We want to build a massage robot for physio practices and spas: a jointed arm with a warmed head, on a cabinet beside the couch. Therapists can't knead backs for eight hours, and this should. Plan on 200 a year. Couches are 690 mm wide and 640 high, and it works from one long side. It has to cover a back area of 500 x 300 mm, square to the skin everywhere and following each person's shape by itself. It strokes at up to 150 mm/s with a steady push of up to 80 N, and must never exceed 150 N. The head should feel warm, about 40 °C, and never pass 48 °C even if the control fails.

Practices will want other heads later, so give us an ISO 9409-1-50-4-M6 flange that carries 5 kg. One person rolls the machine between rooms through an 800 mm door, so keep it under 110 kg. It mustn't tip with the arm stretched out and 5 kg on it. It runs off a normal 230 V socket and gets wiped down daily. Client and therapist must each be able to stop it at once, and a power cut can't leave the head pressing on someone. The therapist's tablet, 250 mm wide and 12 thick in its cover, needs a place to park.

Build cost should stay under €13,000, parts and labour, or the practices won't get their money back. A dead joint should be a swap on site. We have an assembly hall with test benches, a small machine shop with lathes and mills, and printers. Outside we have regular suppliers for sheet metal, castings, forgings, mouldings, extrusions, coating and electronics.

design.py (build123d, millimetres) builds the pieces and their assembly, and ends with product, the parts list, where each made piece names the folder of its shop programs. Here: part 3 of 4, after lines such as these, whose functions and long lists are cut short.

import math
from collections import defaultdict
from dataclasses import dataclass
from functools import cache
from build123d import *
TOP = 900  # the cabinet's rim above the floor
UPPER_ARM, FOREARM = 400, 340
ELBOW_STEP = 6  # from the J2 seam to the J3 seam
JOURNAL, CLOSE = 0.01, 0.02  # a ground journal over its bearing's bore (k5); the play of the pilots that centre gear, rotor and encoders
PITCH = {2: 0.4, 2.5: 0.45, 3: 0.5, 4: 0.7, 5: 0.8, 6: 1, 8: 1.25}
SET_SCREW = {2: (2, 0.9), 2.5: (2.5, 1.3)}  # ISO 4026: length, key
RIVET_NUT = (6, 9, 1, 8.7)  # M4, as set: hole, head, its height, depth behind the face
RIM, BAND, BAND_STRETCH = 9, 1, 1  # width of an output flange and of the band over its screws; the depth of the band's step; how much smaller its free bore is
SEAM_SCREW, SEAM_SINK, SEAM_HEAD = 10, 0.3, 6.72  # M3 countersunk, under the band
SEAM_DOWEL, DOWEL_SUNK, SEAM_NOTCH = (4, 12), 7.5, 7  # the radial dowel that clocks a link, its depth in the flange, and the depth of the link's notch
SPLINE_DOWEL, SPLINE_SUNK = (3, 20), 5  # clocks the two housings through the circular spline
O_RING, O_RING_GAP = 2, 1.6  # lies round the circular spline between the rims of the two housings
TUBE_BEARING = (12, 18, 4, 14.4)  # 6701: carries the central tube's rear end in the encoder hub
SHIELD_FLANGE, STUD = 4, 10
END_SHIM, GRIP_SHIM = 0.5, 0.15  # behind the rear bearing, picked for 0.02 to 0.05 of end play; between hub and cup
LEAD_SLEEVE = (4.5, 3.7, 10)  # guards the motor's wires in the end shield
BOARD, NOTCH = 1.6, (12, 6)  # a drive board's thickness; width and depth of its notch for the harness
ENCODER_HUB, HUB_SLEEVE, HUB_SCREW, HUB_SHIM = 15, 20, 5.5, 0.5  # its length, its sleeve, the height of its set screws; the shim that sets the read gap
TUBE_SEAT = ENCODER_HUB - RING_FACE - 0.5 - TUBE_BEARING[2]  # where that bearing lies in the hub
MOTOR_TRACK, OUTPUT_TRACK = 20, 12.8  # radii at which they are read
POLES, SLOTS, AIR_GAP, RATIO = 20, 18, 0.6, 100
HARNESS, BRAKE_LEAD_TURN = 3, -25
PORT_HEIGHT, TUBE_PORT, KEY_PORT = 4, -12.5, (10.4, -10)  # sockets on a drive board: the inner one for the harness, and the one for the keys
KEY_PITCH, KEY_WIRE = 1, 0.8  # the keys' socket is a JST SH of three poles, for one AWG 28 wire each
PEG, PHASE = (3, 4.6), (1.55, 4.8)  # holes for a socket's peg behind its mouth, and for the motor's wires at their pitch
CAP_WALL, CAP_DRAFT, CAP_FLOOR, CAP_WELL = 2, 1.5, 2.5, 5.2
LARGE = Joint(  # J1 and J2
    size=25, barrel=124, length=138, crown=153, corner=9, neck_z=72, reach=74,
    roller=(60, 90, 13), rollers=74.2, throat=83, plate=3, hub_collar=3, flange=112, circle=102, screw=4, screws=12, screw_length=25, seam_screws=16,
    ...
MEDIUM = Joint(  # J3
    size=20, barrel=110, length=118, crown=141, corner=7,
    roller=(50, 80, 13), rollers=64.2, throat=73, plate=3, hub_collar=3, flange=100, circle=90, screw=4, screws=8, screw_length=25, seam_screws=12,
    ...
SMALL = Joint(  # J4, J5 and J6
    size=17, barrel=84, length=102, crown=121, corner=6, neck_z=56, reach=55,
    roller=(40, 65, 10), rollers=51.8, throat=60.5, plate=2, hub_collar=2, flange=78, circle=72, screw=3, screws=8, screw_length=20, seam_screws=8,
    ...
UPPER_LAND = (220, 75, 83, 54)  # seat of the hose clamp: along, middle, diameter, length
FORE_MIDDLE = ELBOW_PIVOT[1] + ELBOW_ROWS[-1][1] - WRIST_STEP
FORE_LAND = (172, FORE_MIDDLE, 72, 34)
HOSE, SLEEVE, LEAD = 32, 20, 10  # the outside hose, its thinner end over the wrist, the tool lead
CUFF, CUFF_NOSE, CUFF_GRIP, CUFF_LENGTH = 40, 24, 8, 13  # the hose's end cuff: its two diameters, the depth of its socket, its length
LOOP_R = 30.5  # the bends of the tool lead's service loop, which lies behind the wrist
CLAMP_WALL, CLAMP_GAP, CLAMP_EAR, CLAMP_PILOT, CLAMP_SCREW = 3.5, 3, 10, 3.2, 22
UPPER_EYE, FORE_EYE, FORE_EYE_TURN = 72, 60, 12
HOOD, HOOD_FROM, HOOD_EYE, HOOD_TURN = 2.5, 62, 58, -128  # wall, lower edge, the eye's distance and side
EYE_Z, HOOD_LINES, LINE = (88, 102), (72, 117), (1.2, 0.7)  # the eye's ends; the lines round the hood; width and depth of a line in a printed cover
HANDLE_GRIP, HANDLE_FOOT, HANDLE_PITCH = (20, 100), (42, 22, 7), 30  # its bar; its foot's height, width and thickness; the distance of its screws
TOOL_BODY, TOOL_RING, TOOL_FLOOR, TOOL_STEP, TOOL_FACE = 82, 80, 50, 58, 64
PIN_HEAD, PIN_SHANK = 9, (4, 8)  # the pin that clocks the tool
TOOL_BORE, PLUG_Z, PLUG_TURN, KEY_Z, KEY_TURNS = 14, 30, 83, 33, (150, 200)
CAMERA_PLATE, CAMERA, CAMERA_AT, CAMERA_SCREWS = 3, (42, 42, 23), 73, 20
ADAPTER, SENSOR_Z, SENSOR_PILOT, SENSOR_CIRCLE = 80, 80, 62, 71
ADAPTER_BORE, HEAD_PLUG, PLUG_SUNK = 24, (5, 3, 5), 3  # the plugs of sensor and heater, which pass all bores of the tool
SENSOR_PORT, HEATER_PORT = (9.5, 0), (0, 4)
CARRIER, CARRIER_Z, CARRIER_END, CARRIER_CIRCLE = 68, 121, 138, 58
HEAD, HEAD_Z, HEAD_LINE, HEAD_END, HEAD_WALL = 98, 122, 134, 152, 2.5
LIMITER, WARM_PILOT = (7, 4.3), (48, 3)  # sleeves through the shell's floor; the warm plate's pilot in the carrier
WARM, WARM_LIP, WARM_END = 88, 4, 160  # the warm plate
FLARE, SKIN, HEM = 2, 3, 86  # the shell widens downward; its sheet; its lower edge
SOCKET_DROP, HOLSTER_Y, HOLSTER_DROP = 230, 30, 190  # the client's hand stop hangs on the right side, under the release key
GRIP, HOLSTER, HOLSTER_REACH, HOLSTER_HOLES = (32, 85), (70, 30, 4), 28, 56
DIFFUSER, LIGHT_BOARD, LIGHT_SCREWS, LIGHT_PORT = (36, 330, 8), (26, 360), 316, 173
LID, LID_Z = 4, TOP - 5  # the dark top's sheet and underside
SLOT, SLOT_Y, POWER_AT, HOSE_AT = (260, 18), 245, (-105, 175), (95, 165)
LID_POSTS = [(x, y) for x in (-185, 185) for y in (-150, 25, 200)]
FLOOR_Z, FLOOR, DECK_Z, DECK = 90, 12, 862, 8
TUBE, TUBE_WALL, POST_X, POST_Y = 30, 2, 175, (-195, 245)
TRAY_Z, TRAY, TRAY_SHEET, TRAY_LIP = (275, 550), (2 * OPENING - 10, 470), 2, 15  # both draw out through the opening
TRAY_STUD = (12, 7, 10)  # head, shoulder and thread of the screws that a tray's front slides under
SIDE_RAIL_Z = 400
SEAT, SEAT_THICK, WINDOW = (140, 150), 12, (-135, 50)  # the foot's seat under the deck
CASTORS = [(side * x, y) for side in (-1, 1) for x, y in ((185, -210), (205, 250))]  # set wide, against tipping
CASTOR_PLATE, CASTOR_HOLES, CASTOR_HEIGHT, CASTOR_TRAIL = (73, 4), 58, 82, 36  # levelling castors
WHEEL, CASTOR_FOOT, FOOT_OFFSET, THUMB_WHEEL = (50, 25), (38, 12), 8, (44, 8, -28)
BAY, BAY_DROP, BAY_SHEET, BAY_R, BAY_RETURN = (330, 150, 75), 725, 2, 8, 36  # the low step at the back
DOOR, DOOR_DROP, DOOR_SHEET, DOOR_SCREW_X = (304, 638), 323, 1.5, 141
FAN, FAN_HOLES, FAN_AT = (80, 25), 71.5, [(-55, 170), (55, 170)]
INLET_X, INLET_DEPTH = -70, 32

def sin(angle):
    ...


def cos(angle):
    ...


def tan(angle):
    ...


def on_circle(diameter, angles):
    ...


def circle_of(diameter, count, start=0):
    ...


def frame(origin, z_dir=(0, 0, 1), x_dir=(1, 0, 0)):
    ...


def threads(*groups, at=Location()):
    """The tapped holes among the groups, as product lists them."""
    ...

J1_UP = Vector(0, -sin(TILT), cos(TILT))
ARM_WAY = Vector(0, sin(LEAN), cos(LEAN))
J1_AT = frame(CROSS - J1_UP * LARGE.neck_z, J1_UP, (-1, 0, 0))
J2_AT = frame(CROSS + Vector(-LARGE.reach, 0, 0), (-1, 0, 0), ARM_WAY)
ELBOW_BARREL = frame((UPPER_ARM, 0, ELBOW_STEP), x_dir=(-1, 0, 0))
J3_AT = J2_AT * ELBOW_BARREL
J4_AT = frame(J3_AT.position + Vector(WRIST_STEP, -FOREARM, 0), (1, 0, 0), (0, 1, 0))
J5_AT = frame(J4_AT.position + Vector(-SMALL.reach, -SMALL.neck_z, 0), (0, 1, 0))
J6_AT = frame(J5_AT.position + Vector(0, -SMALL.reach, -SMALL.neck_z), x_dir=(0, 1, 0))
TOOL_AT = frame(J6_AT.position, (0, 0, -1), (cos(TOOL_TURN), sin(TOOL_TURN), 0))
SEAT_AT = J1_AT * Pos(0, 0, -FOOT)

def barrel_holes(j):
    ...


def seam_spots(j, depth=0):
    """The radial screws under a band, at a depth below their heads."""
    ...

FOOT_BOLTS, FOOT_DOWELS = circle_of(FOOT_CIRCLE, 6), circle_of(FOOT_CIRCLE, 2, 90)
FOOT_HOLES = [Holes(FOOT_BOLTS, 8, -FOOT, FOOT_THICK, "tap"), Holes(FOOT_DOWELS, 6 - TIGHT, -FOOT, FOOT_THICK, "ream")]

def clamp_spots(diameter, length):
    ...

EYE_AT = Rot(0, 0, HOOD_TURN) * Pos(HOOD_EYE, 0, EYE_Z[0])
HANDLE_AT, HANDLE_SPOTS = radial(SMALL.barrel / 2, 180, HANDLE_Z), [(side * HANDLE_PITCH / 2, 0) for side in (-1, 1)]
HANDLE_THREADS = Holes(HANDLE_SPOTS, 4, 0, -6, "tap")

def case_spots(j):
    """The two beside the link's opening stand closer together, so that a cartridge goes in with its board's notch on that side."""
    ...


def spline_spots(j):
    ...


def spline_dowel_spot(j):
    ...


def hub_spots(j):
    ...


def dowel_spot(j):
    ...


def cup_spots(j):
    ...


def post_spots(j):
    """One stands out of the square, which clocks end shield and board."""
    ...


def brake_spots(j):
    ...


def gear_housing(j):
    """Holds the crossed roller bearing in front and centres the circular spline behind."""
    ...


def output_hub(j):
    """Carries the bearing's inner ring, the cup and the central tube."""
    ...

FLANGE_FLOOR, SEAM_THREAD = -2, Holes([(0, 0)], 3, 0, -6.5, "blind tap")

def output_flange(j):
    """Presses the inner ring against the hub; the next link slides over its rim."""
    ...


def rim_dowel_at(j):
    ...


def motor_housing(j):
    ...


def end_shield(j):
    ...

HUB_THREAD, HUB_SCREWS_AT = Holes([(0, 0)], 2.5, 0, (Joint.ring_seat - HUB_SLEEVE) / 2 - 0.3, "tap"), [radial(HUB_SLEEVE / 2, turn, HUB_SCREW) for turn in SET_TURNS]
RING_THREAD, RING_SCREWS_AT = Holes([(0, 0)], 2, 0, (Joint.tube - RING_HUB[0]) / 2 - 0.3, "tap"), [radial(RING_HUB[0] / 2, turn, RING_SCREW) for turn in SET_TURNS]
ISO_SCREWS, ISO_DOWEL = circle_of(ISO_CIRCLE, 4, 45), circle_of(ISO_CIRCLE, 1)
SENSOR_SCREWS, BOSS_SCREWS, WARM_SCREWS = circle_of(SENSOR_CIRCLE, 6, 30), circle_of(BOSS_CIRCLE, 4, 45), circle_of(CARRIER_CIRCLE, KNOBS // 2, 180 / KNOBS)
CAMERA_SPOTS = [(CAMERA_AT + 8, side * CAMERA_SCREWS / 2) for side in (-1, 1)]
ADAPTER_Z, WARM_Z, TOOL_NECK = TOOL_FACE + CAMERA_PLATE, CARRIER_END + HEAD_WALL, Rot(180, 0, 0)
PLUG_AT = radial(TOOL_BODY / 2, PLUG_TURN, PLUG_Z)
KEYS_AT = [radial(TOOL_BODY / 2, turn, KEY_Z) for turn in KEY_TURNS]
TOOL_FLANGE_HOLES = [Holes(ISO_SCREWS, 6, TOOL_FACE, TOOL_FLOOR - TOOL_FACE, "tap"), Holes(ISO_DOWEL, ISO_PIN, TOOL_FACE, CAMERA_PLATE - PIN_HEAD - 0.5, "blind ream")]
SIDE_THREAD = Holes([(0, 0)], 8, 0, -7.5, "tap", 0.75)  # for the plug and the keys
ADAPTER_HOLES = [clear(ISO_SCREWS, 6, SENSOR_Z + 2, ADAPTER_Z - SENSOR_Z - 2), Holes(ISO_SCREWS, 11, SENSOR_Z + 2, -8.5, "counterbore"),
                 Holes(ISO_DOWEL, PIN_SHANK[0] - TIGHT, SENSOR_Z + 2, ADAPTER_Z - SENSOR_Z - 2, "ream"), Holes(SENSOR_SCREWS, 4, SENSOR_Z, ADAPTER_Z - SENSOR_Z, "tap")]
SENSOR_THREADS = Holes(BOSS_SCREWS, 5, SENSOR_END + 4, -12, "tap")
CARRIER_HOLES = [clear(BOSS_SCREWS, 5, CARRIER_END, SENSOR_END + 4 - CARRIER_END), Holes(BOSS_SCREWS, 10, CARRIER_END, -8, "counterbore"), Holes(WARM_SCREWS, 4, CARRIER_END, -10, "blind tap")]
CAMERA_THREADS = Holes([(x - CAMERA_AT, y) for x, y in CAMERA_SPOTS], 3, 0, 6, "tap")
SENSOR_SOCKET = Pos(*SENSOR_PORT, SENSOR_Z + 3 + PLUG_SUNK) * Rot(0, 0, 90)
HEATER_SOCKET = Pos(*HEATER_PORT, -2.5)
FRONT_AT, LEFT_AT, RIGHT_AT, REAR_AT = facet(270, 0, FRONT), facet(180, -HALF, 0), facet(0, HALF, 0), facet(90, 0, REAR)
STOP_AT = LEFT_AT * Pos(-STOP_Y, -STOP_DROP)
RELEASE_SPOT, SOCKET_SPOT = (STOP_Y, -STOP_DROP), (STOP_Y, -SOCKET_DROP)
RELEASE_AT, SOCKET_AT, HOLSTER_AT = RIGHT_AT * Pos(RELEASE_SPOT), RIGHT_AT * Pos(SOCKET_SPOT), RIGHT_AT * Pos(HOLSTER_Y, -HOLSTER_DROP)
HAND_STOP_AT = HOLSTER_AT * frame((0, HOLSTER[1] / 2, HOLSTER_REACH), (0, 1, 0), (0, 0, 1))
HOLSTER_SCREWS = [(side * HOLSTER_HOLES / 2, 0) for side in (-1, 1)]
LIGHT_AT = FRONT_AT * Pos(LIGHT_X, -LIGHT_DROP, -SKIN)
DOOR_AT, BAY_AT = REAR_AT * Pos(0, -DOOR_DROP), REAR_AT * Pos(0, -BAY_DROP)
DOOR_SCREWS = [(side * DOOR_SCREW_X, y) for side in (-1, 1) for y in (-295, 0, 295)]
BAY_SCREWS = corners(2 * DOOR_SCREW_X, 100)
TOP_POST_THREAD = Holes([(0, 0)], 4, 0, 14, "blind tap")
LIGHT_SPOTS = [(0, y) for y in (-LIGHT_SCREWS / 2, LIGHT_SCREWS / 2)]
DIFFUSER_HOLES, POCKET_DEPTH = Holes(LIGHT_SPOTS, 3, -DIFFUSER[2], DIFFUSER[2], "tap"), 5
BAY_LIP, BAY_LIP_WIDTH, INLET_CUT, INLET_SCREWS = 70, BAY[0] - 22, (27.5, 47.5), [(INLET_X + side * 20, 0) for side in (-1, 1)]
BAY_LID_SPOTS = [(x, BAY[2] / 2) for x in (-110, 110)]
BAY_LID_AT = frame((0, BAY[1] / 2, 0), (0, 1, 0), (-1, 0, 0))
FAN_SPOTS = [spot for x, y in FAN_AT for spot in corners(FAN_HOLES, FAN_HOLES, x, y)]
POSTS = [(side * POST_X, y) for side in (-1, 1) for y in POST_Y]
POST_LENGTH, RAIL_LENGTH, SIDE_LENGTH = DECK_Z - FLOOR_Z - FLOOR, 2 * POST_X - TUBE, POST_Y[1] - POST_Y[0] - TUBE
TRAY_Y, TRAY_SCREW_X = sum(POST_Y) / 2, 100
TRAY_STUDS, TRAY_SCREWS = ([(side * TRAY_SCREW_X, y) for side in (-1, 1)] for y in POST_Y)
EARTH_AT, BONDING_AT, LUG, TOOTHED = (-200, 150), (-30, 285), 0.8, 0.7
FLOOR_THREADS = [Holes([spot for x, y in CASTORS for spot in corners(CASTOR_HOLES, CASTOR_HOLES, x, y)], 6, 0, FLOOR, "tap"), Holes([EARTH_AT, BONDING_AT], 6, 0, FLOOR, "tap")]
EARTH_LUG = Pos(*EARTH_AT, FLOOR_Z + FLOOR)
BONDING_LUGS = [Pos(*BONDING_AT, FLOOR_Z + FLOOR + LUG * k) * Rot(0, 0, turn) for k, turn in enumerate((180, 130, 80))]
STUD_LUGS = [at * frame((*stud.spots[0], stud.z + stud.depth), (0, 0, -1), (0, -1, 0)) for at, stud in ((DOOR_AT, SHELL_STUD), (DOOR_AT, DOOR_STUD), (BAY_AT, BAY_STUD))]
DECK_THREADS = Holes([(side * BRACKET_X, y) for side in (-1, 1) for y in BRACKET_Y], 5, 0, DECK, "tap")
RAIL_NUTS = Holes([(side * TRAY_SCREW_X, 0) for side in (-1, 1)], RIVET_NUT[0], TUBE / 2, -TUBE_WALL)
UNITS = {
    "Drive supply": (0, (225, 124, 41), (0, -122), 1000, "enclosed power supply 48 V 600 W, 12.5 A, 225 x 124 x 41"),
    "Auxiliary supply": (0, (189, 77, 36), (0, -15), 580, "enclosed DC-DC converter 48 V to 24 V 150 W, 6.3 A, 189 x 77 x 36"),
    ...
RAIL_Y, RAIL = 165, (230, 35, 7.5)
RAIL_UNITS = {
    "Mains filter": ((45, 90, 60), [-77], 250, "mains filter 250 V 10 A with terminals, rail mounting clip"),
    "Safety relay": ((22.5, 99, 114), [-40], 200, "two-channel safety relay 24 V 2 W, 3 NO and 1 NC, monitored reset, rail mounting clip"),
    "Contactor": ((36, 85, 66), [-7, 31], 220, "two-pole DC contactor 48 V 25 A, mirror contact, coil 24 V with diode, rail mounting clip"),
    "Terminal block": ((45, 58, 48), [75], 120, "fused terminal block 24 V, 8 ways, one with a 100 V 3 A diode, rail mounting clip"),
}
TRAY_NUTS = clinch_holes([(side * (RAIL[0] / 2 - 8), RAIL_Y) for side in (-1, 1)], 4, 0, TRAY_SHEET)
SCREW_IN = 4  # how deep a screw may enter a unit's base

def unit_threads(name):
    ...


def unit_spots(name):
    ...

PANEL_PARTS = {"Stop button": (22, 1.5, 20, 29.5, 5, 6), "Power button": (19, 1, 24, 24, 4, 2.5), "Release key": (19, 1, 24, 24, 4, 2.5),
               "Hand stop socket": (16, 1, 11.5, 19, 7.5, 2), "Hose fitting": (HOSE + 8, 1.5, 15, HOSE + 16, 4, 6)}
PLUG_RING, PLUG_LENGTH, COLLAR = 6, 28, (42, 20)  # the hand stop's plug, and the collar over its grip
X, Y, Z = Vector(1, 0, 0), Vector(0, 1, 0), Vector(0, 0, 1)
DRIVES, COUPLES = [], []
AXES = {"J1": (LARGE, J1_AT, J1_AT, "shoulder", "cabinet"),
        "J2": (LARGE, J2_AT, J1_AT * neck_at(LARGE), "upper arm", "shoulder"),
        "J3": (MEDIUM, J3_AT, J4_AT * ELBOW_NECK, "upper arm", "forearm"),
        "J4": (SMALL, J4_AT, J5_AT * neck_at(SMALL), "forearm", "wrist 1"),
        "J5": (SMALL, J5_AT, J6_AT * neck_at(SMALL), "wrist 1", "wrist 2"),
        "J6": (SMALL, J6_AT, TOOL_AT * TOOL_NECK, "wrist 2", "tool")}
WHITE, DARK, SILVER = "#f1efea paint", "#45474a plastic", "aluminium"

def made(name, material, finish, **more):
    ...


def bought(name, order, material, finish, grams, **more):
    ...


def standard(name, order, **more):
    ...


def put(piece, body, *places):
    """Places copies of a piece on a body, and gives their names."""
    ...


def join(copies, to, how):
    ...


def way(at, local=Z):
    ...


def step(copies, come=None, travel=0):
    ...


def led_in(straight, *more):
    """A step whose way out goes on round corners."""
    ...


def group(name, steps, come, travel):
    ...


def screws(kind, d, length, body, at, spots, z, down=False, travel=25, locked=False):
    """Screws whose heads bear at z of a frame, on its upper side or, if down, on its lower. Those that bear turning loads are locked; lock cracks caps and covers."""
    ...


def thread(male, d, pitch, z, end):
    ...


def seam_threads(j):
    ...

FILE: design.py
def cartridge(axis):
    """Builds one joint's cartridge aside, screws it into its barrel and fits its flange. A cartridge is changed whole; on the bench it opens to its brake and gear with keys alone."""
    j, at, out, case, output = AXES[axis]
    n, rotor, back, front, g = j.size, f"{axis} rotor", way(at), -way(at), j.grams
    gear = f"strain wave reducer, hollow cup component set {n}, {RATIO} to 1, {j.gear_rating} N m, bore {j.cam_seat} H7 with a flat, dowel hole in the spline"
    motor = f"frameless torque motor {j.stator} x {j.stack}, bore {j.rotor}, {j.torque} N m, 48 V"
    roller = "crossed roller bearing {} x {} x {}, split outer ring, sealed".format(*j.roller)
    brake = f"spring-applied brake {j.holds} N m, 24 V, hollow, bore {j.cam_seat} H7 with a flat, {j.brake[0]} x {j.brake[1]}"
    encoder = "magnetic encoder ring and read head, absolute 19 bit, SPI"

    def turned_piece(name, shape, body, material="aluminium 6061-T6", more=()):
        return put(made(f"{name} {n}", material, SILVER, threads=threads(*shape(j)[1:]) + list(more)), body, out if body == output else at)

    def ball_bearing(z):
        inner, outer = (standard(f"Bearing {j.ball_name} {side} ring", f"BEARING {j.ball_name}") for side in ("inner", "outer"))
        return join(put(inner, rotor, at * Pos(0, 0, z)), shaft, "press") + put(outer, case, at * Pos(0, 0, z))

    def set_screws(d, body, place, spots, seat):
        length = SET_SCREW[d][0]
        places = [place * spot * Pos(0, 0, seat / 2 + length - math.hypot(spot.position.X, spot.position.Y)) for spot in spots]
        return [step(put(standard(f"Set screw M{d}x{length}, thread lock", f"ISO4026 M{d}x{length}"), body, spot), way(spot), 6) for spot in places]

    housing, shaft = turned_piece("Motor housing", motor_housing, case), put(made(f"Rotor shaft {n}", "steel C45", "steel"), rotor, at)
    shield = turned_piece("End shield", end_shield, case)
    hub = turned_piece("Output hub", output_hub, output, "aluminium 7075-T6")
    stack = join(put(bought(f"Stator stack {n}", motor, "laminated silicon steel", "steel", g["stack"] + round(0.4 * g["coils"])), case, at), housing, "glue")
    coils = put(bought(f"Stator winding {n}", motor, "copper, potted", "copper", round(0.3 * g["coils"])), case, at * Pos(0, 0, j.stack_end), at * Pos(0, 0, j.stack_z) * Rot(180, 0, 0))
    magnets = join(put(bought(f"Motor rotor {n}", motor, "steel ring with neodymium magnets", "nickel", g["rotor"]), rotor, at), shaft, "glue")
    cam = join(put(bought(f"Wave generator {n}", gear, "bearing steel", "bright steel", g["cam"]), rotor, at), shaft, "glue")  # retaining compound takes its thrust
    cup = put(bought(f"Flexspline {n}", gear, "alloy steel", "bright steel", g["cup"]), output, out)
    tube = join(put(made(f"Central tube {n}", "stainless steel 304", "stainless steel"), output, out), hub, "glue")
    board = put(made(f"Drive board {n}", "FR4", "green"), case, at * Pos(0, 0, j.board_z))
    heads = put(bought("Encoder read head", encoder, "epoxy", "black plastic", 0.2), case, *[at * Pos(0, -y, j.board_z) for y in (MOTOR_TRACK, OUTPUT_TRACK)])
    post = bought(f"Standoff M3x{j.standoff}", f"male-female hexagon standoff M3 x {j.standoff} + {STUD}, brass", "brass", "brass", j.standoff / 5,
                  threads=[thread(True, 3, 0.5, 0, -STUD), thread(False, 3, 0.5, j.standoff, j.standoff - 7)])
    sleeve = put(bought("Lead sleeve", "silicone sleeve for a {} mm hole, bore {}, {} long".format(*LEAD_SLEEVE), "silicone", "white rubber", 0.1), case, at * Pos(0, j.lead_radius, j.shield_z - 0.5))
    shim = put(bought(f"Friction shim {n}", f"diamond-coated friction shim for a size {n} cup, {GRIP_SHIM} thick", "steel", "nickel", 0.6), output, out)
    dowel = standard("Dowel {}x{}".format(*j.dowel), "ISO2338 {}x{}".format(*j.dowel))
    hub_at, track_at, spline_dowel = at * Pos(0, 0, j.encoder_z), out * Pos(0, 0, j.track_z), standard("Dowel {}x{}".format(*SPLINE_DOWEL), "ISO2338 {}x{}".format(*SPLINE_DOWEL))
    encoder_hub = put(made("Encoder hub", "aluminium 6061-T6", SILVER, threads=[t for spot in HUB_SCREWS_AT for t in threads(HUB_THREAD, at=spot)]), rotor, hub_at)
    small = "deep groove ball bearing 6701-2Z, {} x {} x {}".format(*TUBE_BEARING)
    small_rings = (join(put(bought("Bearing 6701 outer ring", small, "bearing steel", "ground steel", 2), rotor, hub_at * Pos(0, 0, TUBE_SEAT)), encoder_hub, "glue")
                   + put(bought("Bearing 6701 inner ring", small, "bearing steel", "ground steel", 1.2), output, out * Pos(0, 0, j.encoder_z + TUBE_SEAT)))
    motor_ring = put(bought("Motor encoder ring", encoder, "steel with a magnetised face", "black magnetic rim", 10), rotor, hub_at * Pos(0, 0, ENCODER_HUB))
    output_ring = bought("Output encoder ring", encoder, "aluminium with a magnetised rim", "black magnetic rim", 6, threads=[t for spot in RING_SCREWS_AT for t in threads(RING_THREAD, at=spot)])
    v_ring = put(bought("V-ring", f"V-ring seal VA-{j.tube}, nbr", "rubber NBR", "black rubber", 0.5), output, out * Pos(0, 0, j.spline_z))
    bench = [
        step(housing),
        step(join(put(spline_dowel, case, at * Pos(*spline_dowel_spot(j)[0], j.spline_end + SPLINE_SUNK - SPLINE_DOWEL[1])), housing, "press"), front, 10),
        step(join(put(bought(f"Shaft seal {n}", "rotary shaft seal {} x {} x {}, type G, nbr".format(j.journal, *j.seal), "rubber NBR", "black rubber", 2), case, at), housing, "press"), front, 15),
        step(stack + coils, back, 45),
        # Both bearings are pressed on by their inner rings while the shaft stands on the anvil; their outer rings then slide into housing and end shield
        *group(f"{axis} shaft", [step(shaft), step(magnets, back, 70), step(ball_bearing(j.front_z), front, 30), step(ball_bearing(j.shield_z), back, 45)], back, 70),
        step(put(bought(f"Bearing shim {n}", f"shim ring for the outer ring of bearing {j.ball_name}, picked from 0.3 to 0.7", "steel", "bright steel", round(j.race / 60, 1)),
                 case, at * Pos(0, 0, j.shield_z + j.ball_width)), back, 35),
        *group(f"{axis} shield", [step(shield), step(join(sleeve, shield, "press"), back, 15)], back, 40),
        step(put(post, case, *[at * Pos(x, y, j.brake_z) for x, y in post_spots(j)]), back, 40),
        step(put(bought(f"Brake body {n}", brake, "steel", "zinc steel", g["brake"]), case, at)
             + put(bought(f"Brake disc {n}", brake, "steel hub, disc with linings", "black linings", g["disc"]), rotor, at), back, 35),
        screws("Cap", 2.5, j.brake_screw, case, at, brake_spots(j), j.brake_end - 3, locked=True),
        step(cam, front, 20),
        step(put(bought(f"Circular spline {n}", gear, "cast iron", "grey steel", g["spline"]), case, at), front, 20),
        step(put(standard(f"O-ring {j.spline}x{O_RING}", f"ORING {j.spline}x{O_RING}"), case, at * Pos(0, 0, j.rim_z + O_RING_GAP / 2)), front, 20),
        step(turned_piece("Gear housing", gear_housing, case), front, 20),
        screws("Cap", *j.spline_screw, case, at, spline_spots(j), j.spline_floor, True, locked=True),
        *group(f"{axis} output", [
            step(hub), step(tube, back, 25), step(shim, back, 120), step(cup, back, 120),
            screws("Cap", *j.cup_screw, output, out, cup_spots(j), j.cup_z + j.boss[2], travel=100, locked=True), step(join(v_ring, tube, "press"), back, 105),
            step(put(bought(f"Crossed roller inner ring {n}", roller, "bearing steel", "ground steel", g["inner"]), output, out)
                 + put(bought(f"Crossed roller outer ring {n}", roller, "bearing steel", "ground steel", g["outer"]), case, at), front, 20),
            step(join(put(dowel, output, out * Pos(*dowel_spot(j)[0], j.hub_z - 4)), hub, "press"), front, 20)], front, 145),
        # Both tracks are set by one gauge that stands on the standoffs: the motor's by its shim, the output's before its screws are tightened
        step(put(bought("Hub shim", f"shim ring {j.ring_seat} x {HUB_SLEEVE - 1}, picked from 0.1 to 1", "steel", "bright steel", 0.4), rotor, at * Pos(0, 0, j.disc_end)), back, 25),
        *group(f"{axis} encoder", [step(encoder_hub), step(small_rings, back, 15), step(join(motor_ring, encoder_hub, "glue"), back, 10)], back, 25),
        *set_screws(2.5, rotor, hub_at, HUB_SCREWS_AT, j.ring_seat - CLOSE),
        step(put(output_ring, output, track_at), back, 15),
        *set_screws(2, output, track_at, RING_SCREWS_AT, j.tube - CLOSE),
        *group(f"{axis} board", [step(board), step(join(heads, board, "solder"), front, 10)], back, 15),
        screws("Button", 3, 6, case, at, post_spots(j), j.board_z + BOARD, locked=True)]
    DRIVES.append({"joint": axis, "by": stack + magnets, "rated": j.rated, "peak": j.peak, "speed": j.speed, "brake": True})
    COUPLES.append({"follows": rotor, "drive": axis, "ratio": -RATIO, "between": cam + cup, "unit": True})
    flange = turned_piece("Output flange", output_flange, output, "aluminium 7075-T6", seam_threads(j))
    rim_dowel = put(standard("Dowel {}x{}".format(*SEAM_DOWEL), "ISO2338 {}x{}".format(*SEAM_DOWEL)), output, out * rim_dowel_at(j) * Pos(0, 0, -DOWEL_SUNK))
    bush = put(bought(f"Cable bush {n}", f"flanged cable bush for a {j.tube - 2} mm hole, {j.hub_z + 2 - FLANGE_FLOOR} long", "rubber EPDM", "black rubber", 0.4), output, out)
    return [*group(f"{axis} cartridge", bench, front, 150),
            step(put(made(f"Pressing plate {n}", "stainless steel 304", "stainless steel"), case, at * Pos(0, 0, j.plate_z)), front, 15),
            screws("Cap", j.screw, j.screw_length, case, at, case_spots(j), j.plate_z, True, locked=True),
            *group(f"{axis} flange", [step(flange), step(join(rim_dowel, flange, "press"), way(out, X), 10)], front, 20),
            step(join(bush, flange, "press"), front, 25),
            screws("Cap", *j.hub_screw, output, out, hub_spots(j), FLANGE_FLOOR, True, locked=True),
            step(put(made(f"Cap {n}", "PC-ABS V0", "#f1efea plastic"), case, at), back, 25),
            screws("Cap", 2.5, 8, case, at, circle_of(j.cap_circle, 3, 60), j.length + CAP_FLOOR)]


def seam(axis):
    """The radial screws that hold a neck on an output flange, and the band that is stretched over them."""
    j, _, out, _, output = AXES[axis]
    name = standard(f"Seam screw M3x{SEAM_SCREW}, thread lock", f"ISO10642 M3x{SEAM_SCREW}")
    band = bought(f"Seam band {j.size}", f"flat sealing band, bore {j.barrel - 2 * BAND - BAND_STRETCH:.0f}, {RIM} wide", "rubber NBR", "#4a4038 rubber", round(j.barrel / 30))
    stretched = {"put": put(band, output, out), "in_place": "opened"}  # a closed ring, pushed onto the link beforehand and rolled into its step
    return [*[step(put(name, output, out * spot), way(out * spot), 15) for spot in seam_spots(j)], stretched]


def hose_clamp(name, body, link, at, seat):
    spots = clamp_spots(*seat[2:])
    holder = put(made(f"{name} hose holder", "PA12", "#f1efea plastic"), body, at)
    screw = bought("Clamp screw", f"thread-forming screw for plastics 4 x {CLAMP_SCREW}, pan head", "steel", "zinc steel", 2, threads=[thread(True, 4, -1.8, 0, -CLAMP_SCREW)])
    places = [at * Pos(x, y, -CLAMP_GAP / 2 - CLAMP_EAR) * Rot(180, 0, 0) for x, y in spots]
    strap = put(made(f"{name} hose strap", "PA12", "#f1efea plastic"), body, at * Rot(0, 180, 0))
    join(holder + strap, link, "clamp")
    return [step(holder, way(at), 50), step(strap, -way(at), 50), step(put(screw, body, *places), -way(at), CLAMP_SCREW + 5)]


UPPER_CLAMP = J2_AT * frame((UPPER_LAND[0], 0, UPPER_LAND[1]), x_dir=(0, 1, 0))
FORE_CLAMP = J4_AT * frame((FORE_LAND[0], 0, FORE_LAND[1]), x_dir=(0, 1, 0)) * Rot(0, 180 - FORE_EYE_TURN, 0)
CUFF_AT = frame((FORE_CLAMP * Pos(0, 0, FORE_EYE)).position - Y * (FORE_LAND[3] / 2 - 2), -Y)


def hose_cuff_step():
    """The hose is threaded tail first through both holders, until its cuff lies on the fore one."""
    cuff = bought("Hose cuff", f"reducing end cuff for a {HOSE} mm hose, outlet {SLEEVE}, {CUFF} x {CUFF_LENGTH}", "PUR", "#f1ece6 rubber", 7)
    return step(put(cuff, "forearm", CUFF_AT), way(CUFF_AT), 30)


def tool_steps():
    at, down, body = TOOL_AT, way(TOOL_AT), "tool"
    side_threads, screwed = [t for spot in (PLUG_AT, *KEYS_AT) for t in threads(SIDE_THREAD, at=spot)], [thread(True, SIDE_THREAD.d, SIDE_THREAD.pitch, 0, -7)]
    adapter = put(made("Sensor adapter", "aluminium 6061-T6", SILVER, threads=threads(*ADAPTER_HOLES)), body, at)
    diamond = bought("Diamond pin", "diamond locating pin, head 6 g6 x {}, shank {} m6 x {}".format(PIN_HEAD, *PIN_SHANK), "hardened steel", "ground steel", 2.4)
    pin = join(put(diamond, body, at * Pos(*ISO_DOWEL[0], ADAPTER_Z)), adapter, "press")
    flange = put(made("Tool flange", "aluminium 6061-T6", SILVER, threads=threads(*TOOL_FLANGE_HOLES) + side_threads), body, at)
    plug = bought("Tool plug", "M8 socket with leads and angled plug, 8 poles, 30 V 1.5 A", "PUR", "black plastic", 12, threads=screwed)
    key = bought("Guide key", "sealed push button M8 x 0.75, 24 V", "stainless steel", "#77787a plastic", 2, threads=screwed)
    camera = bought("Depth camera", "colour and depth camera 42 x 42 x 23, USB, 2 W", "aluminium", SILVER, 60, threads=threads(CAMERA_THREADS))
    sensor = put(bought("Force sensor", "six-axis force and torque sensor 86 x 44, 500 N, 20 N m, 24 V, socket in its rear face", "aluminium", "#c9c7c0 paint", 420, threads=threads(SENSOR_THREADS)), body, at)
    head_plug = bought("Head plug", "keyed crimp plug, 4 poles, 1 mm pitch, 50 V 1 A", "PA6", "white plastic", 0.1)  # on the tool plug's leads, whose slack is stowed in the flange
    shell = put(made("Head shell", "PA12", WHITE), body, at)
    limiter = bought("Compression limiter", "knurled compression limiter {} x {} x {}".format(*LIMITER, HEAD_WALL), "stainless steel 303", "stainless steel", 0.5)
    warm = put(made("Warm plate", "aluminium 6061-T6", SILVER), body, at)
    heater_at = at * Pos(0, 0, WARM_END - WARM_LIP)
    heater = put(bought("Heater", "foil heater 24 V 20 W with socket, thermistor and 45 C thermal cut-out", "polyimide", "#b5651d plastic", 6), body, heater_at)
    return [
        *group("tool flange", [step(flange), step(put(plug, body, at * PLUG_AT), way(at * PLUG_AT), 12),
                               *[step(put(key, body, at * spot), way(at * spot), 12) for spot in KEYS_AT]], down, 20),
        *seam("J6"),
        *group("camera", [step(put(made("Camera plate", "aluminium 5052-H32", "black anodised aluminium"), body, at * Pos(0, 0, TOOL_FACE))),
                          step(put(camera, body, at * Pos(CAMERA_AT, 0, ADAPTER_Z)), down, 10), screws("Button", 3, 8, body, at, CAMERA_SPOTS, TOOL_FACE, True, locked=True)], down, 20),
        *group("adapter", [step(adapter), step(pin, -down, 20)], down, 35),
        screws("Cap", 6, 20, body, at, ISO_SCREWS, SENSOR_Z - 6.5, locked=True),
        *group("sensor", [step(sensor), step(join(put(head_plug, body, at * SENSOR_SOCKET), sensor, "press"), -down, 10)], down, 20),
        screws("Cap", 4, 20, body, at, SENSOR_SCREWS, SENSOR_Z + 12, travel=40, locked=True),
        step(put(made("Head carrier", "aluminium 6061-T6", SILVER, threads=threads(*CARRIER_HOLES)), body, at), down, 15),
        screws("Cap", 5, 16, body, at, BOSS_SCREWS, CARRIER_END - 8, locked=True),
        *group("head shell", [step(shell), step(join(put(limiter, body, *[at * Pos(x, y, CARRIER_END) for x, y in WARM_SCREWS]), shell, "press"), down, 20)], down, 25),
        *group("warm plate", [step(warm), step(join(heater, warm, "glue"), -down, 25), step(join(put(head_plug, body, heater_at * HEATER_SOCKET), heater, "press"), -down, 25)], down, 20),
        screws("Cap", 4, 20, body, at, WARM_SCREWS, WARM_Z + 10, locked=True),
        {"put": join(put(made("Knob pad", "silicone", "#f4f0ea rubber"), body, at), warm, "snap"), "in_place": "opened"}]  # its rim is stretched over the lip


def arm_steps():
    def casting(name, body, at, *barrels, more=()):
        return put(made(name, "aluminium A356", WHITE, threads=[t for j, place in barrels for t in threads(*barrel_holes(j), at=place)] + list(more)), body, at)

    here = Location()
    foot = put(made("Foot", "aluminium 6061-T6", WHITE, threads=threads(*FOOT_HOLES)), "cabinet", J1_AT)
    upper = casting("Upper arm", "upper arm", J2_AT, (LARGE, here), (MEDIUM, ELBOW_BARREL))
    fore = casting("Forearm", "forearm", J4_AT, (SMALL, here))
    dowels = put(standard("Dowel 6x20", "ISO2338 6x20"), "cabinet", *[SEAT_AT * Pos(x, y, -8) for x, y in FOOT_DOWELS])
    steps = [
        step(foot), step(join(dowels, foot, "press"), -J1_UP, 20),
        *group("shoulder", [step(casting("Shoulder", "shoulder", J1_AT, (LARGE, here))), *cartridge("J1")], J1_UP, 20),
        *seam("J1"),
        *group("upper arm", [step(upper), *cartridge("J2"), *cartridge("J3"),
                             *hose_clamp("Upper", "upper arm", upper, UPPER_CLAMP, UPPER_LAND)], way(J2_AT), 20),
        *seam("J2"),
        *group("forearm", [step(fore), *cartridge("J4"), *hose_clamp("Fore", "forearm", fore, FORE_CLAMP, FORE_LAND)], -way(J3_AT), 20),
        *seam("J3"),
        *group("wrist 1", [step(casting("Wrist housing", "wrist 1", J5_AT, (SMALL, here))), *cartridge("J5")], -way(J4_AT), 20),
        *seam("J4"),
        *group("wrist 2", [step(casting("Last wrist housing", "wrist 2", J6_AT, (SMALL, here), more=threads(HANDLE_THREADS, at=HANDLE_AT))), *cartridge("J6")], -way(J5_AT), 20),
        *seam("J5")]
    hood = join(put(made("Wrist hood", "PA12", WHITE), "wrist 2", J6_AT), [f"Cap {SMALL.size}-3"], "glue")
    handle_at = J6_AT * HANDLE_AT
    handle = put(made("Handle", "PA12", WHITE), "wrist 2", handle_at)
    return [*steps, step(hood, Z, 65), step(handle, way(handle_at), 20),
            screws("Button", 4, 12, "wrist 2", handle_at, HANDLE_SPOTS, HANDLE_FOOT[2], locked=True), *tool_steps()]


def tray_at(level):
    return Pos(0, 0, TRAY_Z[level])


def rail_places(name):
    return [tray_at(0) * Pos(x, RAIL_Y, TRAY_SHEET) for x in RAIL_UNITS[name][1]]


def clinched(d, sheet, at, spots, z, down=False):
    """Nuts that are pressed into a sheet's face at z of a frame, on its upper side or, if down, on its lower."""
    places = [at * Pos(x, y, z) * Rot(180 * down, 0, 0) for x, y in spots]
    return step(join(put(standard(f"Clinch nut M{d}", f"CLINCH M{d}"), "cabinet", *places), sheet, "press"), way(places[0]), 4)


def lug_steps(*places):
    """Ring terminals on bare metal, under a toothed washer."""
    lug, washer = bought("Earth lug", "crimp ring terminal M6, 2.5 mm2", "copper", "tin", 1), bought("Toothed washer", "toothed lock washer M6, DIN 6798 A", "spring steel", "zinc steel", 0.4)
    return [*[step(put(lug, "cabinet", at), way(at), 14) for at in places], step(put(washer, "cabinet", places[-1] * Pos(0, 0, LUG)), way(places[-1]), 14)]


def stud_steps(panel, sheet, lug):
    """A panel's earth stud, pressed in flush from outside before painting."""
    stud = join(put(standard("Earth stud M6x12", "STUD M6x12"), "cabinet", lug * Pos(0, 0, -sheet)), panel, "press")  # its head sinks into the sheet and is left off
    return [step(stud, -way(lug), 15), *lug_steps(lug), step(put(standard("Nut M6", "ISO4032 M6"), "cabinet", lug * Pos(0, 0, LUG + TOOTHED)), way(lug), 12)]

def frame_steps():
    """Fillet welds all round; the frame is powder coated as one."""
    def steel(name, *places, tapped=()):
        return put(made(name, "mild steel S235", "#55585c paint", threads=threads(*tapped)), "cabinet", *places)

    floor = steel("Floor plate", Pos(0, 0, FLOOR_Z), tapped=FLOOR_THREADS)
    posts = join(steel("Frame post", *[Pos(x, y, DECK_Z - POST_LENGTH / 2) * Rot(0, 90, 0) for x, y in POSTS]), floor, "weld")
    rail_tops = [Pos(0, y, z - RIVET_NUT[2]) for z in TRAY_Z for y in POST_Y]
    rails = steel("Cross rail", *[at * Pos(0, 0, -TUBE / 2) for at in rail_tops])
    sides = steel("Side rail", *[Pos(x, TRAY_Y, SIDE_RAIL_Z) * Rot(0, 0, 90) for x in (-POST_X, POST_X)])
    deck = steel("Deck", Pos(0, 0, DECK_Z), tapped=[DECK_THREADS])
    cheeks = join(steel("Seat cheek", *[frame((x, 0, DECK_Z), X, Y) for x in (-SEAT[0] / 2 - DECK, SEAT[0] / 2)]), deck, "weld")
    seat = steel("Arm seat", SEAT_AT * Pos(0, 0, -SEAT_THICK))
    for k, post in enumerate(posts):
        join(rails[k % 2::2] + [sides[k // 2]] + deck, [post], "weld")
    join(cheeks, seat, "weld")
    nut = bought("Rivet nut M4", "steel rivet nut M4 for a 6 mm hole, as set in a 2 mm wall", "steel", "zinc steel", 1.4, threads=[thread(False, 4, PITCH[4], 4.5 - RIVET_NUT[3], -RIVET_NUT[3])])
    # The trays lie on the heads of these nuts
    nuts = [copy for rail, at in zip(rails, rail_tops) for copy in join(put(nut, "cabinet", *[at * Pos(spot) for spot in RAIL_NUTS.spots]), [rail], "crimp")]
    castor = "levelling castor, wheel 50 x 25, 82 + 10 high, rubber foot with thumb wheel, holes 58 x 58, 250 kg"
    fork, wheel = bought("Castor fork", castor, "aluminium and steel", "#e4e2da paint", 440), bought("Castor wheel", castor, "PA6", "black plastic", 55)
    foot = bought("Castor foot", castor, "steel spindle with an NBR pad", "black rubber", 115)
    castors = [Pos(x, y, FLOOR_Z) for x, y in CASTORS]
    axle = Pos(0, CASTOR_TRAIL, WHEEL[0] / 2 - CASTOR_HEIGHT) * Rot(0, 90, 0)
    stud = bought("Tray stud", "stepped screw M4 x {2}, shoulder {1} x 2.2, head {0}".format(*TRAY_STUD), "steel", "zinc steel", 4, threads=[thread(True, 4, PITCH[4], 0, -TRAY_STUD[2])])
    return [step(floor), step(posts, Z, 20), step(rails, Y, 35), step(sides, X, 35),
            *group("deck", [step(deck), step(cheeks, -Z, 20), step(seat, -J1_UP, 90)], Z, 110), step(nuts, Z, 15),
            step(put(stud, "cabinet", *[Pos(x, y, z) for z in TRAY_Z for x, y in TRAY_STUDS]), Z, 20),
            *[step(put(fork, "cabinet", at) + put(wheel, "cabinet", at * axle) + put(foot, "cabinet", at * Pos(0, -FOOT_OFFSET)), -Z, 20) for at in castors],
            screws("Cap", 6, 12, "cabinet", Pos(0, 0, FLOOR_Z), FLOOR_THREADS[0].spots, -CASTOR_PLATE[1], True, 5, locked=True),
            *[s for lugs in ([EARTH_LUG], BONDING_LUGS) for s in (*lug_steps(*lugs), screws("Cap", 6, 12, "cabinet", lugs[-1], [(0, 0)], LUG + TOOTHED))]]


def tray_steps(level, name):
    """A tray is fitted out on the bench and slid in through the service opening; two screws at its rear edge hold it."""
    at = tray_at(level)
    shelf = put(made(name, "galvanised steel DX51D", "zinc steel"), "cabinet", at)
    steps = [step(shelf)]
    if level == 0:
        rail = put(bought("Mounting rail", f"top hat rail 35 x 7.5 x {RAIL[0]}, EN 60715", "steel", "zinc steel", 78), "cabinet", at * Pos(0, RAIL_Y, TRAY_SHEET))
        units = [copy for unit, (_, _, grams, order) in RAIL_UNITS.items() for copy in put(bought(unit, order, "PA6", "#c8cacc plastic", grams), "cabinet", *rail_places(unit))]
        steps += [clinched(4, shelf, at, TRAY_NUTS.spots, 0, True),
                  *group("rail", [step(rail), *[step([copy], X, 250) for copy in join(units, rail, "clamp")]], Z, 20),  # each snaps on with its own sprung foot
                  screws("Button", 4, 6, "cabinet", at, TRAY_NUTS.spots, TRAY_SHEET + 1)]
    for unit, (tray, _, middle, grams, order) in UNITS.items():
        if tray == level:
            steps += [step(put(bought(unit, order, "aluminium case", "#8d9094 paint", grams, threads=threads(unit_threads(unit))), "cabinet", at * Pos(*middle, TRAY_SHEET)), Z, 20),
                      screws("Button", unit_threads(unit).d, SCREW_IN + TRAY_SHEET, "cabinet", at, unit_spots(unit), 0, True)]
    return [{"group": name, "steps": steps}, led_in(step(["@" + name], Y, 22), Z * 5, Y * 540), led_in(screws("Button", 4, 12, "cabinet", at, TRAY_SCREWS, TRAY_SHEET), Y * 150)]


def panel_steps(name, order, finish, grams, at, sheet):
    """A round part that is put through a panel and held by its nut."""
    size, pitch, length, *_, height = PANEL_PARTS[name]
    part = bought(name, order, "plastic and brass", finish, grams, threads=[thread(True, size, pitch, 0, -length)])
    nut = bought(f"{name} nut", order, "brass", "nickel", round(size * height / 22, 1), threads=[thread(False, size, pitch, 0, height)])
    return [step(put(part, "cabinet", at), way(at), length + 5), step(put(nut, "cabinet", at * Pos(0, 0, -sheet - height)), -way(at), length)]


def bay_steps():
    body, back, lid_at, wall = "cabinet", way(REAR_AT), BAY_AT * BAY_LID_AT, BAY[2] - BAY_SHEET
    bay = put(made("Rear bay", "steel DC01", WHITE), body, BAY_AT)
    inlet = bought("Mains inlet", "IEC appliance inlet with switch and fuse, C14, 250 V 10 A, screwed, fuse T 6.3 A", "PA6", "black plastic", 30)
    sunk = put(standard(f"Inlet screw M3x{SEAM_SCREW}", f"ISO10642 M3x{SEAM_SCREW}"), body, *[BAY_AT * Pos(x, y, BAY[2] + 3) for x, y in INLET_SCREWS])
    # The nuts are pressed into the flat blank before it is bent; here they follow the bending
    returns = [led_in(clinched(4, bay, BAY_AT, [(x, y)], BAY_SHEET), way(BAY_AT, X) * -x / 3, back * -20) for x, y in BAY_SCREWS]
    return [step(bay), *returns, clinched(3, bay, BAY_AT, INLET_SCREWS, wall, True), clinched(4, bay, lid_at, BAY_LID_SPOTS, -BAY_SHEET, True),
            *stud_steps(bay, BAY_SHEET, STUD_LUGS[2]), step(put(inlet, body, BAY_AT * Pos(INLET_X, 0, BAY[2])), back, 40), step(sunk, back, 15),
            step(put(made("Bay lid", "ABS V0", DARK), body, lid_at), way(lid_at), 10), screws("Button", 4, 8, body, lid_at, BAY_LID_SPOTS, LID)]


def shell_steps():
    body, front = "cabinet", way(FRONT_AT)
    shell = put(made("Shell", "aluminium 5052-H32", WHITE), body, Location())
    places = [Pos(x, y, DECK_Z + DECK) * Rot(0, 0, 0 if x > 0 else 180) for x, y in DECK_THREADS.spots]
    brackets = join(put(made("Shell bracket", "aluminium 5052-H32", WHITE), body, *places), shell, "weld")  # stitched inside, before painting
    diffuser = join(put(made("Diffuser", "acrylic", "#2fd4ff plastic", threads=threads(DIFFUSER_HOLES)), body, LIGHT_AT), shell, "glue")  # elastic acrylic tape, drawn with no thickness
    steps = [
        step(shell), *[led_in(step([bracket], -way(at, X), 5), Z * 60) for bracket, at in zip(brackets, places)],
        clinched(4, shell, DOOR_AT, DOOR_SCREWS, -SKIN, True), clinched(4, shell, HOLSTER_AT, HOLSTER_SCREWS, -SKIN, True), *stud_steps(shell, SKIN, STUD_LUGS[0]),
        *group("light", [step(diffuser), step(put(made("Light board", "FR4", "white"), body, LIGHT_AT * Pos(0, 0, -DIFFUSER[2] - BOARD)), -front, 15),
                         screws("Button", 3, 8, body, LIGHT_AT, LIGHT_SPOTS, -DIFFUSER[2] - BOARD, True)], -front, 20),
        *group("bay", bay_steps(), way(REAR_AT), 20), screws("Button", 4, 8, body, BAY_AT, BAY_SCREWS, -SKIN, True)]
    stop = "emergency stop button 22 mm, low 30 mm head, twist release, 2 NC, 24 V 3 A"
    button, nut = panel_steps("Stop button", stop, "#3a2a28 plastic", 14, STOP_AT, SKIN)
    button["put"] += put(bought("Stop button head", stop, "PA6", "#b3201b plastic", 9), body, STOP_AT)
    washers = put(standard("Washer M5", "ISO7089 M5"), body, *[at * Pos(0, 0, SKIN) for at in places])
    key, key_nut = panel_steps("Release key", "panel push button 19 mm, momentary, 1 NO, 24 V 5 A", "#e0b400 plastic", 14, RELEASE_AT, SKIN)
    socket, socket_nut = panel_steps("Hand stop socket", "circular connector GX16, 6 poles, 4 A", "nickel", 12, SOCKET_AT * Pos(0, 0, -SKIN) * Rot(180, 0, 0), SKIN)
    return [*group("shell", steps, Z, 800), step(washers, Z, 30), screws("Cap", 5, 16, body, Pos(0, 0, DECK_Z), DECK_THREADS.spots, DECK + SKIN + 1),
            button, led_in(nut, X * 180, Y * 450), led_in(step(put(bought("Stop contact block", stop, "PA6", "#c8cacc plastic", 28), body, STOP_AT), -way(STOP_AT), 15), X * 180, Y * 450),
            key, led_in(key_nut, X * -180, Y * 450), led_in(socket, X * -180, Y * 450), socket_nut]


def hand_stop_steps():
    """The client holds it during a session. It is in the stop loop, so the arm doesn't run without it."""
    body, order = "cabinet", "hand-held stop switch, latching red head with 2 NC and momentary key with 1 NO, 24 V 3 A, spiral cord 3 m with GX16 plug"
    holster = put(made("Holster", "PA12", "#f1efea plastic"), body, HOLSTER_AT)
    grip = join(put(bought("Hand stop", order, "ABS", DARK, 85), body, HAND_STOP_AT), holster, "rests")
    head = put(bought("Hand stop head", order, "PA6", "#b3201b plastic", 9), body, HAND_STOP_AT * Pos(0, 0, COLLAR[1] - PANEL_PARTS["Stop button"][4]))
    plug = bought("Hand stop plug", "circular plug GX16, 6 poles, 4 A", "zinc alloy", "nickel", 22, threads=[thread(False, 16, 1, 0, -PLUG_RING)])
    return [step(holster, way(RIGHT_AT), 20), screws("Button", 4, 12, body, HOLSTER_AT, HOLSTER_SCREWS, HOLSTER[2]),
            step(put(plug, body, SOCKET_AT * Pos(0, 0, PANEL_PARTS["Hand stop socket"][2] - SKIN)), way(RIGHT_AT), 15), step(grip + head, way(HAND_STOP_AT), 100)]


def top_steps():
    body, under = "cabinet", Pos(0, 0, LID_Z)
    top = put(made("Top", "ABS V0", DARK), body, Location())
    posts = put(made("Top post", "ABS", DARK, threads=threads(TOP_POST_THREAD)), body, *[Pos(x, y, DECK_Z + DECK) for x, y in LID_POSTS])
    pocket = put(made("Tablet pocket", "PA12", "#202022 plastic"), body, under * Pos(0, SLOT_Y))
    steps = [step(top), step(join(posts + pocket, top, "glue"), -Z, 20),
             *panel_steps("Hose fitting", f"panel fitting M40 x 1.5 with claws that grip a {HOSE} mm hose", "black plastic", 16, under * Pos(*HOSE_AT, LID), LID),
             *panel_steps("Power button", "panel push button 19 mm, 24 V 2 A", "black plastic", 14, under * Pos(*POWER_AT, LID), LID)]
    return [*group("top", steps, Z, 40), *[led_in(screws("Cap", 4, 20, body, Pos(0, 0, DECK_Z), [(x, y)], 0, True, 110), X * -x, Y * (400 - y)) for x, y in LID_POSTS]]


def door_steps():
    body, back = "cabinet", way(REAR_AT)
    door = put(made("Service door", "steel DC01", WHITE), body, DOOR_AT)
    fans = put(bought("Fan", "axial fan 80 x 80 x 25, 24 V 2.4 W, 64 m3/h, closed corners", "PBT", "black plastic", 75), body, *[DOOR_AT * Pos(spot) for spot in FAN_AT])
    nuts = put(standard("Lock nut M4", "ISO10511 M4"), body, *[DOOR_AT * Pos(x, y, -FAN[1]) * Rot(180, 0, 0) for x, y in FAN_SPOTS])
    steps = [step(door), *stud_steps(door, DOOR_SHEET, STUD_LUGS[1]), step(fans, -back, 10), screws("Button", 4, 35, body, DOOR_AT, FAN_SPOTS, DOOR_SHEET), step(nuts, -back, 15)]
    return [*group("door", steps, back, 45), screws("Button", 4, 8, body, DOOR_AT, DOOR_SCREWS, DOOR_SHEET)]


def assembly_order():
    """The trays go in last, so that the cabinet is empty while top and arm are screwed on from inside."""
    return [*frame_steps(), *shell_steps(), *top_steps(), *group("arm", arm_steps(), J1_UP, 160), screws("Cap", 8, 25, "cabinet", SEAT_AT, FOOT_BOLTS, -SEAT_THICK, True, locked=True),
            hose_cuff_step(), *tray_steps(0, "Power tray"), *tray_steps(1, "Control tray"), *door_steps(), *hand_stop_steps()]


# ---------------------------------------------------------------- Cables
def on(body, at, *points):
    return [(body, (at * Pos(point)).position) for point in points]


def cable(d, finish, points, radius=None):
    """A cable along straight runs between corners, each corner rounded to a good three diameters."""
    radius, through = radius or 3.1 * d, [[*points[0], (points[1][1] - points[0][1]).normalized()]]
    for (_, before), (body, here), (_, after) in zip(points, points[1:], points[2:]):
        come, go = (here - before).normalized(), (after - here).normalized()
        reach = radius * tan(come.get_angle(go) / 2)
        for point, heading in ((here - come * reach, come), (here + go * reach, go)):
            if (point - through[-1][1]).dot(heading) > 0.5:
                through.append([body, point, heading])
    through.append([*points[-1], (points[-1][1] - points[-2][1]).normalized()])
    return {"d": d, "finish": finish, "through": [[body, [round(v, 2) for v in point], [round(v, 4) for v in heading]] for body, point, heading in through]}


def hose(d, finish, points):
    """A hose that flows through its points."""
    places = [point for _, point, *_ in points]
    ways = [given[0] if given else (places[min(k + 1, len(places) - 1)] - places[max(k - 1, 0)]).normalized() for k, (_, _, *given) in enumerate(points)]
    return {"d": d, "finish": finish, "through": [[body, [round(v, 2) for v in point], [round(v, 4) for v in heading]] for (body, point, *_), heading in zip(points, ways)]}


def through_tube(axis, y):
    """From a board's inner socket down the central tube to the face of the flange."""
    j, at, _, case, output = AXES[axis]
    z = j.board_z + BOARD + PORT_HEIGHT
    return on(case, at, (TUBE_PORT, y, z), (0, y, z)) + on(output, at, (0, y, FLANGE_FLOOR))


def down_side(axis, y, z):
    """From a board's outer socket through its notch and down beside the cartridge to the opening of the link."""
    j, at, _, case, _ = AXES[axis]
    top, notch, beside = j.board_z + BOARD + PORT_HEIGHT, j.board / 2 - 1, j.body / 2 + 3.2
    return on(case, at, (j.side_port, y, top), (notch, y, top), (notch, y, j.brake_z + 10), (beside, y, j.brake_z + 2), (beside, y, z))


def port(name, x=0, y=0, copy=0):
    """A terminal on top of a unit."""
    if name in UNITS:
        level, (_, width, height), middle = UNITS[name][:3]
        return Vector(middle[0] + x, middle[1] + width / 2 - 12 + y, TRAY_Z[level] + TRAY_SHEET + height)
    return rail_places(name)[copy].position + Vector(x, y, RAIL[2] - 3.5 + RAIL_UNITS[name][0][2])


def wire(d, finish, *points):
    return cable(d, finish, [("cabinet", Vector(point)) for point in points])


def twin(d, *points):
    """Both wires of a small load, side by side."""
    return [wire(d, finish, *[Vector(point) + X * side * 0.6 * d for point in points]) for side, finish in ((-1, "red pvc"), (1, "black pvc"))]


def level(point, z):
    return Vector(point.X, point.Y, z)


def jumper(d, finish, a, b, z):
    return wire(d, finish, a, level(a, z), level(b, z), b)


def riser(d, finish, a, b, x, y):
    """From the power tray round the side of the control tray."""
    low, high = TRAY_Z[0] + 190, TRAY_Z[1] + 105
    return wire(d, finish, a, level(a, low), (x, y, low), (x, y, high), level(b, high), b)


def tail(lug):
    return [(lug * Pos(x, 0, z)).position for x, z in ((14, LUG / 2), (22, 2), (38, 12))]


def bonding(floor_lug, panel_lug):
    low, high = tail(floor_lug), tail(panel_lug)
    return wire(3, "green pvc", *low, level(high[-1], FLOOR_Z + 45), *high[::-1])


def arm_cables():
    """Each link's harness is threaded before its contacts go into their plugs. The wires of motor and brake are soldered from above, so a board is changed under its cap."""
    cables = []
    for side, finish in ((1, "red silicone"), (-1, "blue silicone")):  # the flat 48 V pair, and the twisted CAN pair
        y = side * (HARNESS / 2 + 0.2)
        source, below = port("Arm controller", -y), (SEAT_AT * Pos(0, y, -70)).position
        runs = [
            through_tube("J1", y) + [("cabinet", p) for p in (below, level(source, 680), source)],
            down_side("J1", y, LARGE.neck_z) + through_tube("J2", -y)[::-1],
            down_side("J2", y, UPPER_LAND[1]) + down_side("J3", -y, UPPER_LAND[1] - ELBOW_STEP)[::-1],
            through_tube("J3", y) + on("forearm", J4_AT, (FOREARM - 8, -y, FORE_MIDDLE - 16), (FOREARM - 50, -y, FORE_MIDDLE)) + down_side("J4", -y, FORE_MIDDLE)[::-1],
            through_tube("J4", y) + down_side("J5", y, SMALL.neck_z)[::-1],
            through_tube("J5", y) + down_side("J6", y, SMALL.neck_z)[::-1]]
        cables += [cable(HARNESS, finish, run) for run in runs]
    for j, at, _, case, _ in AXES.values():
        pad, turn = j.pad_radius, Rot(0, 0, BRAKE_LEAD_TURN)
        for (x, y), k in zip(circle_of(1.9, 3, 90), (0, -1, 1)):
            hole, end = (x, j.lead_radius + y), (k * PHASE[1], pad)
            cables.append(cable(1.6, "yellow silicone", on(case, at, (*hole, j.stack_end + j.winding), (*hole, j.brake_z + 3), (*end, j.brake_end + 1.5), (*end, j.board_z))))
        for y in (-1.8, 1.8):
            cables.append(cable(1.2, "black silicone", on(case, at * turn, (j.brake[0] / 2, y, j.brake_z + 7), (pad, y, j.brake_z + 7), (pad, y, j.board_z))))
    return cables


def tool_cables():
    """Three wires from the last board to the keys: one to each, and a ground wire that is looped on from one key's lug to the other's.
    From the back of the tool plug, four to the plug of heater and thermistor, and a four-core lead to that of the force sensor."""
    socket, (u, v), (first, second) = SMALL.board_z + BOARD + 4.3, KEY_PORT, [TOOL_AT * key for key in KEYS_AT]
    lug = (1, KEY_WIRE, -7), (1, KEY_WIRE, -14)
    cables = [cable(KEY_WIRE, "black silicone", on("tool", first, *lug) + on("tool", second, *lug)[::-1])]
    for key, x, side in ((first, -KEY_PITCH, -1), (second, 0, -1), (second, KEY_PITCH, 1)):
        run = on("wrist 2", J6_AT, (u + x, v, socket), (u + x, v, socket + 6), (x, 0, socket + 6)) + on("tool", J6_AT, (x, 0, -KEY_Z - side))
        cables.append(cable(KEY_WIRE, "black silicone", run + on("tool", key, (side, 0, -7))))

    def down_bore(pin, x, y, z):
        return on("tool", TOOL_AT * PLUG_AT, (*pin, -7)) + on("tool", TOOL_AT, (x, y, PLUG_Z + pin[0]), (x, y, z))

    heater, sensor = WARM_END - WARM_LIP + HEATER_SOCKET.position.Z - HEAD_PLUG[2], SENSOR_SOCKET.position.Z - HEAD_PLUG[2]
    for x, finish in zip((-1.5, -0.5, 0.5, 1.5), ("red silicone", "red silicone", "white silicone", "white silicone")):
        cables.append(cable(0.9, finish, down_bore((-1.5, x), HEATER_PORT[0] + x, HEATER_PORT[1], heater)))
    return cables + [cable(2.5, "blue silicone", down_bore((1.5, 0), 4.2, 0, TOOL_STEP + 4) + on("tool", TOOL_AT, (*SENSOR_PORT, sensor - 7), (*SENSOR_PORT, sensor)))]


def service_loop(eye, plug):
    """From the eye down to the plug in three bends, out along the wrist's side. It is 250 long; half a turn of J6 either way takes 205."""
    out = Vector(-sin(90 + HOOD_TURN), cos(90 + HOOD_TURN))
    turn = 180 - math.degrees(math.asin((eye.Z - plug.Z) / (4 * LOOP_R)))
    middle = (eye + plug) / 2 + out * LOOP_R * (1 - 2 * cos(turn))

    def end_bend(body, end, side, angle):
        return body, end + out * LOOP_R * (1 - cos(angle)) - Z * side * LOOP_R * sin(angle), out * side * sin(angle) - Z * cos(angle)

    def middle_bend(body, angle):
        return body, middle + (out * cos(angle) + Z * sin(angle)) * LOOP_R, out * sin(angle) - Z * cos(angle)

    return [*[end_bend("wrist 2", eye, 1, turn * k / 2) for k in range(3)], middle_bend("wrist 2", turn / 2), middle_bend("wrist 2", 0), middle_bend("tool", -turn / 2),
            *[end_bend("tool", plug, -1, turn * k / 2) for k in (2, 1, 0)]]


HOSE_END = Vector(*HOSE_AT, DECK_Z - 30)


def outside_hose():
    """It carries the tool's lead and the camera's USB lead. The hose slides in both holders, back as far as its cuff, and its bight beside the shoulder is the slack for J1 to J5;
    J6 has a service loop of its own."""
    upper, fore = (UPPER_CLAMP * Pos(0, 0, UPPER_EYE)).position, (FORE_CLAMP * Pos(0, 0, FORE_EYE)).position
    eye, half, cuff = (J6_AT * EYE_AT).position, UPPER_LAND[3] / 2, CUFF_AT.position
    plug, over_eye = (TOOL_AT * PLUG_AT * Pos(-10, 0, HOOD_EYE - TOOL_BODY / 2)).position, eye + Z * (EYE_Z[1] - EYE_Z[0])
    thick = [("cabinet", HOSE_END, Z), ("cabinet", Vector(*HOSE_AT, TOP + 5), Z),
             ("cabinet", Vector(30, 140, 1000)), ("cabinet", Vector(-75, 95, 1012)), ("shoulder", Vector(-165, 35, 960)), ("shoulder", Vector(-218, -60, 925)),
             ("shoulder", Vector(-246, -143, 945)), ("upper arm", Vector(-250, -150, 1015)), ("upper arm", Vector(-240, -85, 1105)),
             ("upper arm", upper - ARM_WAY * half, ARM_WAY), ("upper arm", upper + ARM_WAY * half, ARM_WAY), ("upper arm", Vector(-218, 18, 1300)),
             ("upper arm", Vector(-200, 22, 1380)), ("forearm", Vector(-135, 14, 1398)), ("forearm", fore + Y * 17, -Y), ("forearm", cuff - Y * CUFF_GRIP, -Y)]
    thin = [thick[-1], ("forearm", cuff - Y * CUFF_LENGTH, -Y), ("forearm", Vector(-68, -185, 1392)), ("wrist 1", Vector(-60, -265, 1426)), ("wrist 2", Vector(-58, -345, 1428)),
            ("wrist 2", over_eye + Vector(1, 2, 13))]
    lead = [thin[-1], ("wrist 2", over_eye, -Z), *service_loop(eye, plug)]
    # The camera's lead leaves the wrap above the tool plug, and is tied down the flange's far side
    beside = [(*on_circle(2 * HOOD_EYE, [PLUG_TURN - less])[0], z) for less, z in ((0, PLUG_Z - 20), (18, PLUG_Z - 5), (40, TOOL_STEP))]
    usb = on("tool", TOOL_AT, *beside, *[(CAMERA_AT - 5, CAMERA[1] / 2 + out, ADAPTER_Z + CAMERA[2] / 2) for out in (18, 0)])
    return [hose(HOSE, "#f1ece6 rubber", thick), hose(SLEEVE, "#efe6d8 rubber", thin), hose(LEAD, "#f1efea rubber", lead), cable(3.5, "white pvc", usb)]


def hand_stop_cord():
    """Its spiral is drawn as a plain hanging loop"""
    (x, y), end, low = SOCKET_SPOT, PANEL_PARTS["Hand stop socket"][2] - SKIN + PLUG_LENGTH, -SOCKET_DROP - 330
    points = (x, y, end), (x, y, end + 28), (x, low, HOLSTER_REACH), (HOLSTER_Y, low, HOLSTER_REACH), (HOLSTER_Y, HOLSTER[1] / 2 - HOLSTER_DROP - GRIP[1], HOLSTER_REACH)
    return [cable(5, "black pvc", on("cabinet", RIGHT_AT, *points), 25)]
